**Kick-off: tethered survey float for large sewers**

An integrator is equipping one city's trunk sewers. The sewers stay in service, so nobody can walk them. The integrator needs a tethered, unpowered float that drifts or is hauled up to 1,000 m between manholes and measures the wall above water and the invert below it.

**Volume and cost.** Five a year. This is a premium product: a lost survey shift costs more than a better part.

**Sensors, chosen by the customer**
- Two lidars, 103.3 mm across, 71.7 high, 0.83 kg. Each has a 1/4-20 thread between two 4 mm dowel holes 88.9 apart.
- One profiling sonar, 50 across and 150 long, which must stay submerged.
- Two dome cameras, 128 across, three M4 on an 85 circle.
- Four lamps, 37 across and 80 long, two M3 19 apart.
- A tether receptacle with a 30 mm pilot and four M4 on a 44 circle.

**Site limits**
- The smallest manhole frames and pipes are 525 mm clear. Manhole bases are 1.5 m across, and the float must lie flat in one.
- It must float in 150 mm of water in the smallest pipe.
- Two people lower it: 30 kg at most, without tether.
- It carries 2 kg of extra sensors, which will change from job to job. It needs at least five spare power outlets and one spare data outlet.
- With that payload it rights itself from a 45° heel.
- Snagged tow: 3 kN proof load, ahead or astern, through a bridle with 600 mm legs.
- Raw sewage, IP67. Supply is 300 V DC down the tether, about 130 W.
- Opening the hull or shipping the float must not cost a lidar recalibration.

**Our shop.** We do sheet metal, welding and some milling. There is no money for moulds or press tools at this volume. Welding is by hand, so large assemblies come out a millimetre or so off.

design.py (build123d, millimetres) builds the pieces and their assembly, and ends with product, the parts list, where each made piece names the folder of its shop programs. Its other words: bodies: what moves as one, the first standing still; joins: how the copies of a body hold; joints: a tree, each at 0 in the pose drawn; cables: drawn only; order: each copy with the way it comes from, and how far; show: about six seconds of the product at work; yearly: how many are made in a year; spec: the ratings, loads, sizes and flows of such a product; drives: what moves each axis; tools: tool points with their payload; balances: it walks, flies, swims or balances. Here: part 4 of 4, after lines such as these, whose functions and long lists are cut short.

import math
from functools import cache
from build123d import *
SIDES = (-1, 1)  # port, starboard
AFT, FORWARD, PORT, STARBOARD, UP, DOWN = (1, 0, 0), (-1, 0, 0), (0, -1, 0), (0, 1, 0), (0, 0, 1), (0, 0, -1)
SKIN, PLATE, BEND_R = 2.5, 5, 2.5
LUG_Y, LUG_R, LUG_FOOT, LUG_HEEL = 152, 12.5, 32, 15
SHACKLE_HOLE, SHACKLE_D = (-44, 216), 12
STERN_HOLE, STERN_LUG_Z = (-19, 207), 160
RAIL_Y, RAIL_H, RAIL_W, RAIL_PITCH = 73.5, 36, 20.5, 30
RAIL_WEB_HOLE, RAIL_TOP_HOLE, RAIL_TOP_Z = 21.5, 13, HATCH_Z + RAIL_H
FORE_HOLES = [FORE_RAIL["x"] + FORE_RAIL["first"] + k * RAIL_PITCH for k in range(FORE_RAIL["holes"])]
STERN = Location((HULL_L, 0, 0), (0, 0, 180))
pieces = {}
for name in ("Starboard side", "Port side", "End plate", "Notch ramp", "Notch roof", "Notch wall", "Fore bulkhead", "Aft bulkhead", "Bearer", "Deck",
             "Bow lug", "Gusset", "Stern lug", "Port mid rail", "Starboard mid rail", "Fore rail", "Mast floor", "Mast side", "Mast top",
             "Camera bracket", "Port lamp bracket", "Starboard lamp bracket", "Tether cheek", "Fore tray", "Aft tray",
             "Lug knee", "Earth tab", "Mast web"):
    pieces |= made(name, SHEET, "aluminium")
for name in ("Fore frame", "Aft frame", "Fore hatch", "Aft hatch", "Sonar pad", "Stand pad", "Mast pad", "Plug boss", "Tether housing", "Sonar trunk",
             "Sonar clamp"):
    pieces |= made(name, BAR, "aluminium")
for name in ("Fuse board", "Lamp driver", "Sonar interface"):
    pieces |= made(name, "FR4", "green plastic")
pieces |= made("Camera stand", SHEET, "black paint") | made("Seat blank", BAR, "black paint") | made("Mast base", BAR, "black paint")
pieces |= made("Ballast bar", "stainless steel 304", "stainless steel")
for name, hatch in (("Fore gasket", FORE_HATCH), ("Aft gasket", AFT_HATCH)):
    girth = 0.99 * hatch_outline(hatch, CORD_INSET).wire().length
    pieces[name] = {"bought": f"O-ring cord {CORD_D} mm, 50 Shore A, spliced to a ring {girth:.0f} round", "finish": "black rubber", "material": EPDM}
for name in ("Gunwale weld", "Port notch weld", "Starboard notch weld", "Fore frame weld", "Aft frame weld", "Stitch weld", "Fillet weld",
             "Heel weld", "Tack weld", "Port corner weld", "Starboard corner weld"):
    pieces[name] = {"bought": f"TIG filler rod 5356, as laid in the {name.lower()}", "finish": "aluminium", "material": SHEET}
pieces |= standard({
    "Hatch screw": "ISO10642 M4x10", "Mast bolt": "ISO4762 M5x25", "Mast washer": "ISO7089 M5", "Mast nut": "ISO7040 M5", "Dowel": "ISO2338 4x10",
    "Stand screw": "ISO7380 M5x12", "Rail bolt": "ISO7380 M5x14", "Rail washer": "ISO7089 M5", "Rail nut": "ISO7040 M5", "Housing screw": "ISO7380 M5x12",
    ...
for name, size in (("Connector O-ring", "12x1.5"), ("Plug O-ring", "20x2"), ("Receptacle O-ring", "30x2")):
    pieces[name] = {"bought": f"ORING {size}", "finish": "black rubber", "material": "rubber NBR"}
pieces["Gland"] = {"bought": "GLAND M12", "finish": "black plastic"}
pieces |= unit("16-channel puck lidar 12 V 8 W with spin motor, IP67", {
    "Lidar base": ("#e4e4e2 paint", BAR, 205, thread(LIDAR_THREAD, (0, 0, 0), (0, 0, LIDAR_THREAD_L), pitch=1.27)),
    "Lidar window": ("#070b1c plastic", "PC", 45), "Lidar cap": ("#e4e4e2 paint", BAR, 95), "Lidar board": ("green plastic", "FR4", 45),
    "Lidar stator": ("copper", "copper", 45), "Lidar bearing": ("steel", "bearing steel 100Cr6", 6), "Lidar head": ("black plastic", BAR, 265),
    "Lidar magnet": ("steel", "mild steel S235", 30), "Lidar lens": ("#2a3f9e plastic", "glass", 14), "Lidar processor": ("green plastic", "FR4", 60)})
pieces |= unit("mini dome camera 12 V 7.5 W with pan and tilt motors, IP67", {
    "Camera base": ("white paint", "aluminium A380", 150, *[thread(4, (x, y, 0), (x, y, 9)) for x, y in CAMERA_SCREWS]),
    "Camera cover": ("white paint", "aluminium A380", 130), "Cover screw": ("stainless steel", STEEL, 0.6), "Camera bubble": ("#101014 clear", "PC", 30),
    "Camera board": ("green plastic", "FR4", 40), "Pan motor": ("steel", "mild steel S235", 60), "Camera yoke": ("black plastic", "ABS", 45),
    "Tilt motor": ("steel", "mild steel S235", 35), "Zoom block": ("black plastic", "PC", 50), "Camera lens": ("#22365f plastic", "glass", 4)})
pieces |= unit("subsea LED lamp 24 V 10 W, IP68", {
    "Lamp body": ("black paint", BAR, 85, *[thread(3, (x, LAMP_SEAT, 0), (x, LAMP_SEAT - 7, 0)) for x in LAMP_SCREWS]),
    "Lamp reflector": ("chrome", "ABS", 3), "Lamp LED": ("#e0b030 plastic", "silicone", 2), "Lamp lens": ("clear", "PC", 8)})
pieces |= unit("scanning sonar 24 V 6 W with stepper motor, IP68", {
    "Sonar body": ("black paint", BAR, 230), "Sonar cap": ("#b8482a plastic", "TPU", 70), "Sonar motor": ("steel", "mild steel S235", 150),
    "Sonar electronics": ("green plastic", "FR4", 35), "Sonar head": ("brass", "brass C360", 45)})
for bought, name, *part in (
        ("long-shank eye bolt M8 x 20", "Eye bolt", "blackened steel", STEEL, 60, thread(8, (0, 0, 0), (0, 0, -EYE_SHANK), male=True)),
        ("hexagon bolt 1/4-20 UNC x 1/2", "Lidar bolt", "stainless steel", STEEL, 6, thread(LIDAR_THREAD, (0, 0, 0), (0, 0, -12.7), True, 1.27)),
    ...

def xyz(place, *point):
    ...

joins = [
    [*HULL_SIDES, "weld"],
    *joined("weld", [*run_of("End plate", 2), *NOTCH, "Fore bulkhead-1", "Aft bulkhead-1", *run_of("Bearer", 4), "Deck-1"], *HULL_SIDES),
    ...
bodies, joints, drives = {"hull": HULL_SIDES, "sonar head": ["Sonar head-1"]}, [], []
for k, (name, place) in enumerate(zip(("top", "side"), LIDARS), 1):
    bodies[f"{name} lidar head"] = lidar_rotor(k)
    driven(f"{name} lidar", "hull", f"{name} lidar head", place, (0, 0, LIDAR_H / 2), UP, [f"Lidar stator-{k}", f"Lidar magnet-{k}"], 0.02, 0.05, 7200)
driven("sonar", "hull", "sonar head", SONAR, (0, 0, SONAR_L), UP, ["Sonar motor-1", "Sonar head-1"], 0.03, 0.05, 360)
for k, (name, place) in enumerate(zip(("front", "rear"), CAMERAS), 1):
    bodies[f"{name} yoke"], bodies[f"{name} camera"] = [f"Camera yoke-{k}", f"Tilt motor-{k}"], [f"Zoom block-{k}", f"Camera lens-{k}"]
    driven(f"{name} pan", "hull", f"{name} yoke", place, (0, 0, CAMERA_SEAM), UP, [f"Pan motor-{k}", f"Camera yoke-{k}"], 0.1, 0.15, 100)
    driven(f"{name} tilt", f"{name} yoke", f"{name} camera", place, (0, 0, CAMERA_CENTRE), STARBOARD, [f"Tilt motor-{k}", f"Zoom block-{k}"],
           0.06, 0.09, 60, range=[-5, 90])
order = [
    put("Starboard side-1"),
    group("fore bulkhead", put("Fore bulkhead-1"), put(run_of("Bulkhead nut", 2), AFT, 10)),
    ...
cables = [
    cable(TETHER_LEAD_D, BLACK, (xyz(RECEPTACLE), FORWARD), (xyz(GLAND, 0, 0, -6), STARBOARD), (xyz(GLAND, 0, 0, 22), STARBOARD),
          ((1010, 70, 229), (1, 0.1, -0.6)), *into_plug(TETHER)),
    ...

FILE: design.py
product = {
    "name": "Floating pipe inspection robot",
    "yearly": 5,
    "pieces": pieces,
    "bodies": bodies,
    "joins": joins,
    "joints": joints,
    "drives": drives,
    "cables": cables,
    "order": order,
    "balances": True,  # it only floats, and ashore it lies on one half of its V bottom, 10 degrees over
    "tools": [{"on": "Fore rail-1", "at": [FORE_HOLES[10], 0, RAIL_TOP_Z], "payload_kg": 2}],
    "spec": {
        "size": [1293, 378, 442],
        "grams": 24000,
        "volts": 300, "watts": 130, "ip": 67,
        "loads": [*[{"on": f"Bow lug-{k + 1}", "newtons": 1500, "way": list(FORWARD), "at": [SHACKLE_HOLE[0], s * (LUG_Y + PLATE / 2), SHACKLE_HOLE[1]]}
                    for k, s in enumerate(SIDES)],
                  *[{"on": f"Stern lug-{k + 1}", "newtons": 1500, "way": list(AFT), "at": xyz(STERN, STERN_HOLE[0], s * (LUG_Y + PLATE / 2), STERN_HOLE[1])}
                    for k, s in enumerate(SIDES)],
                  {"on": "Fore rail-1", "newtons": 20, "way": list(DOWN), "at": [FORE_HOLES[10], -RAIL_Y - RAIL_TOP_HOLE, RAIL_TOP_Z]}],
    },
    "show": [{"light": True, "seconds": 0.5},
             {"move": {"top lidar": 3600, "side lidar": 3600, "sonar": 540, "front tilt": 70, "rear tilt": 80}, "seconds": 1.5, "steady": True},
             {"move": {"top lidar": 10800, "side lidar": 10800, "sonar": 1440, "front pan": -180, "rear pan": -240}, "seconds": 2.5, "steady": True},
             {"move": {"top lidar": 14400, "side lidar": 14400, "sonar": 1980, "front tilt": 0, "rear tilt": 20}, "seconds": 1.5, "steady": True}],
}
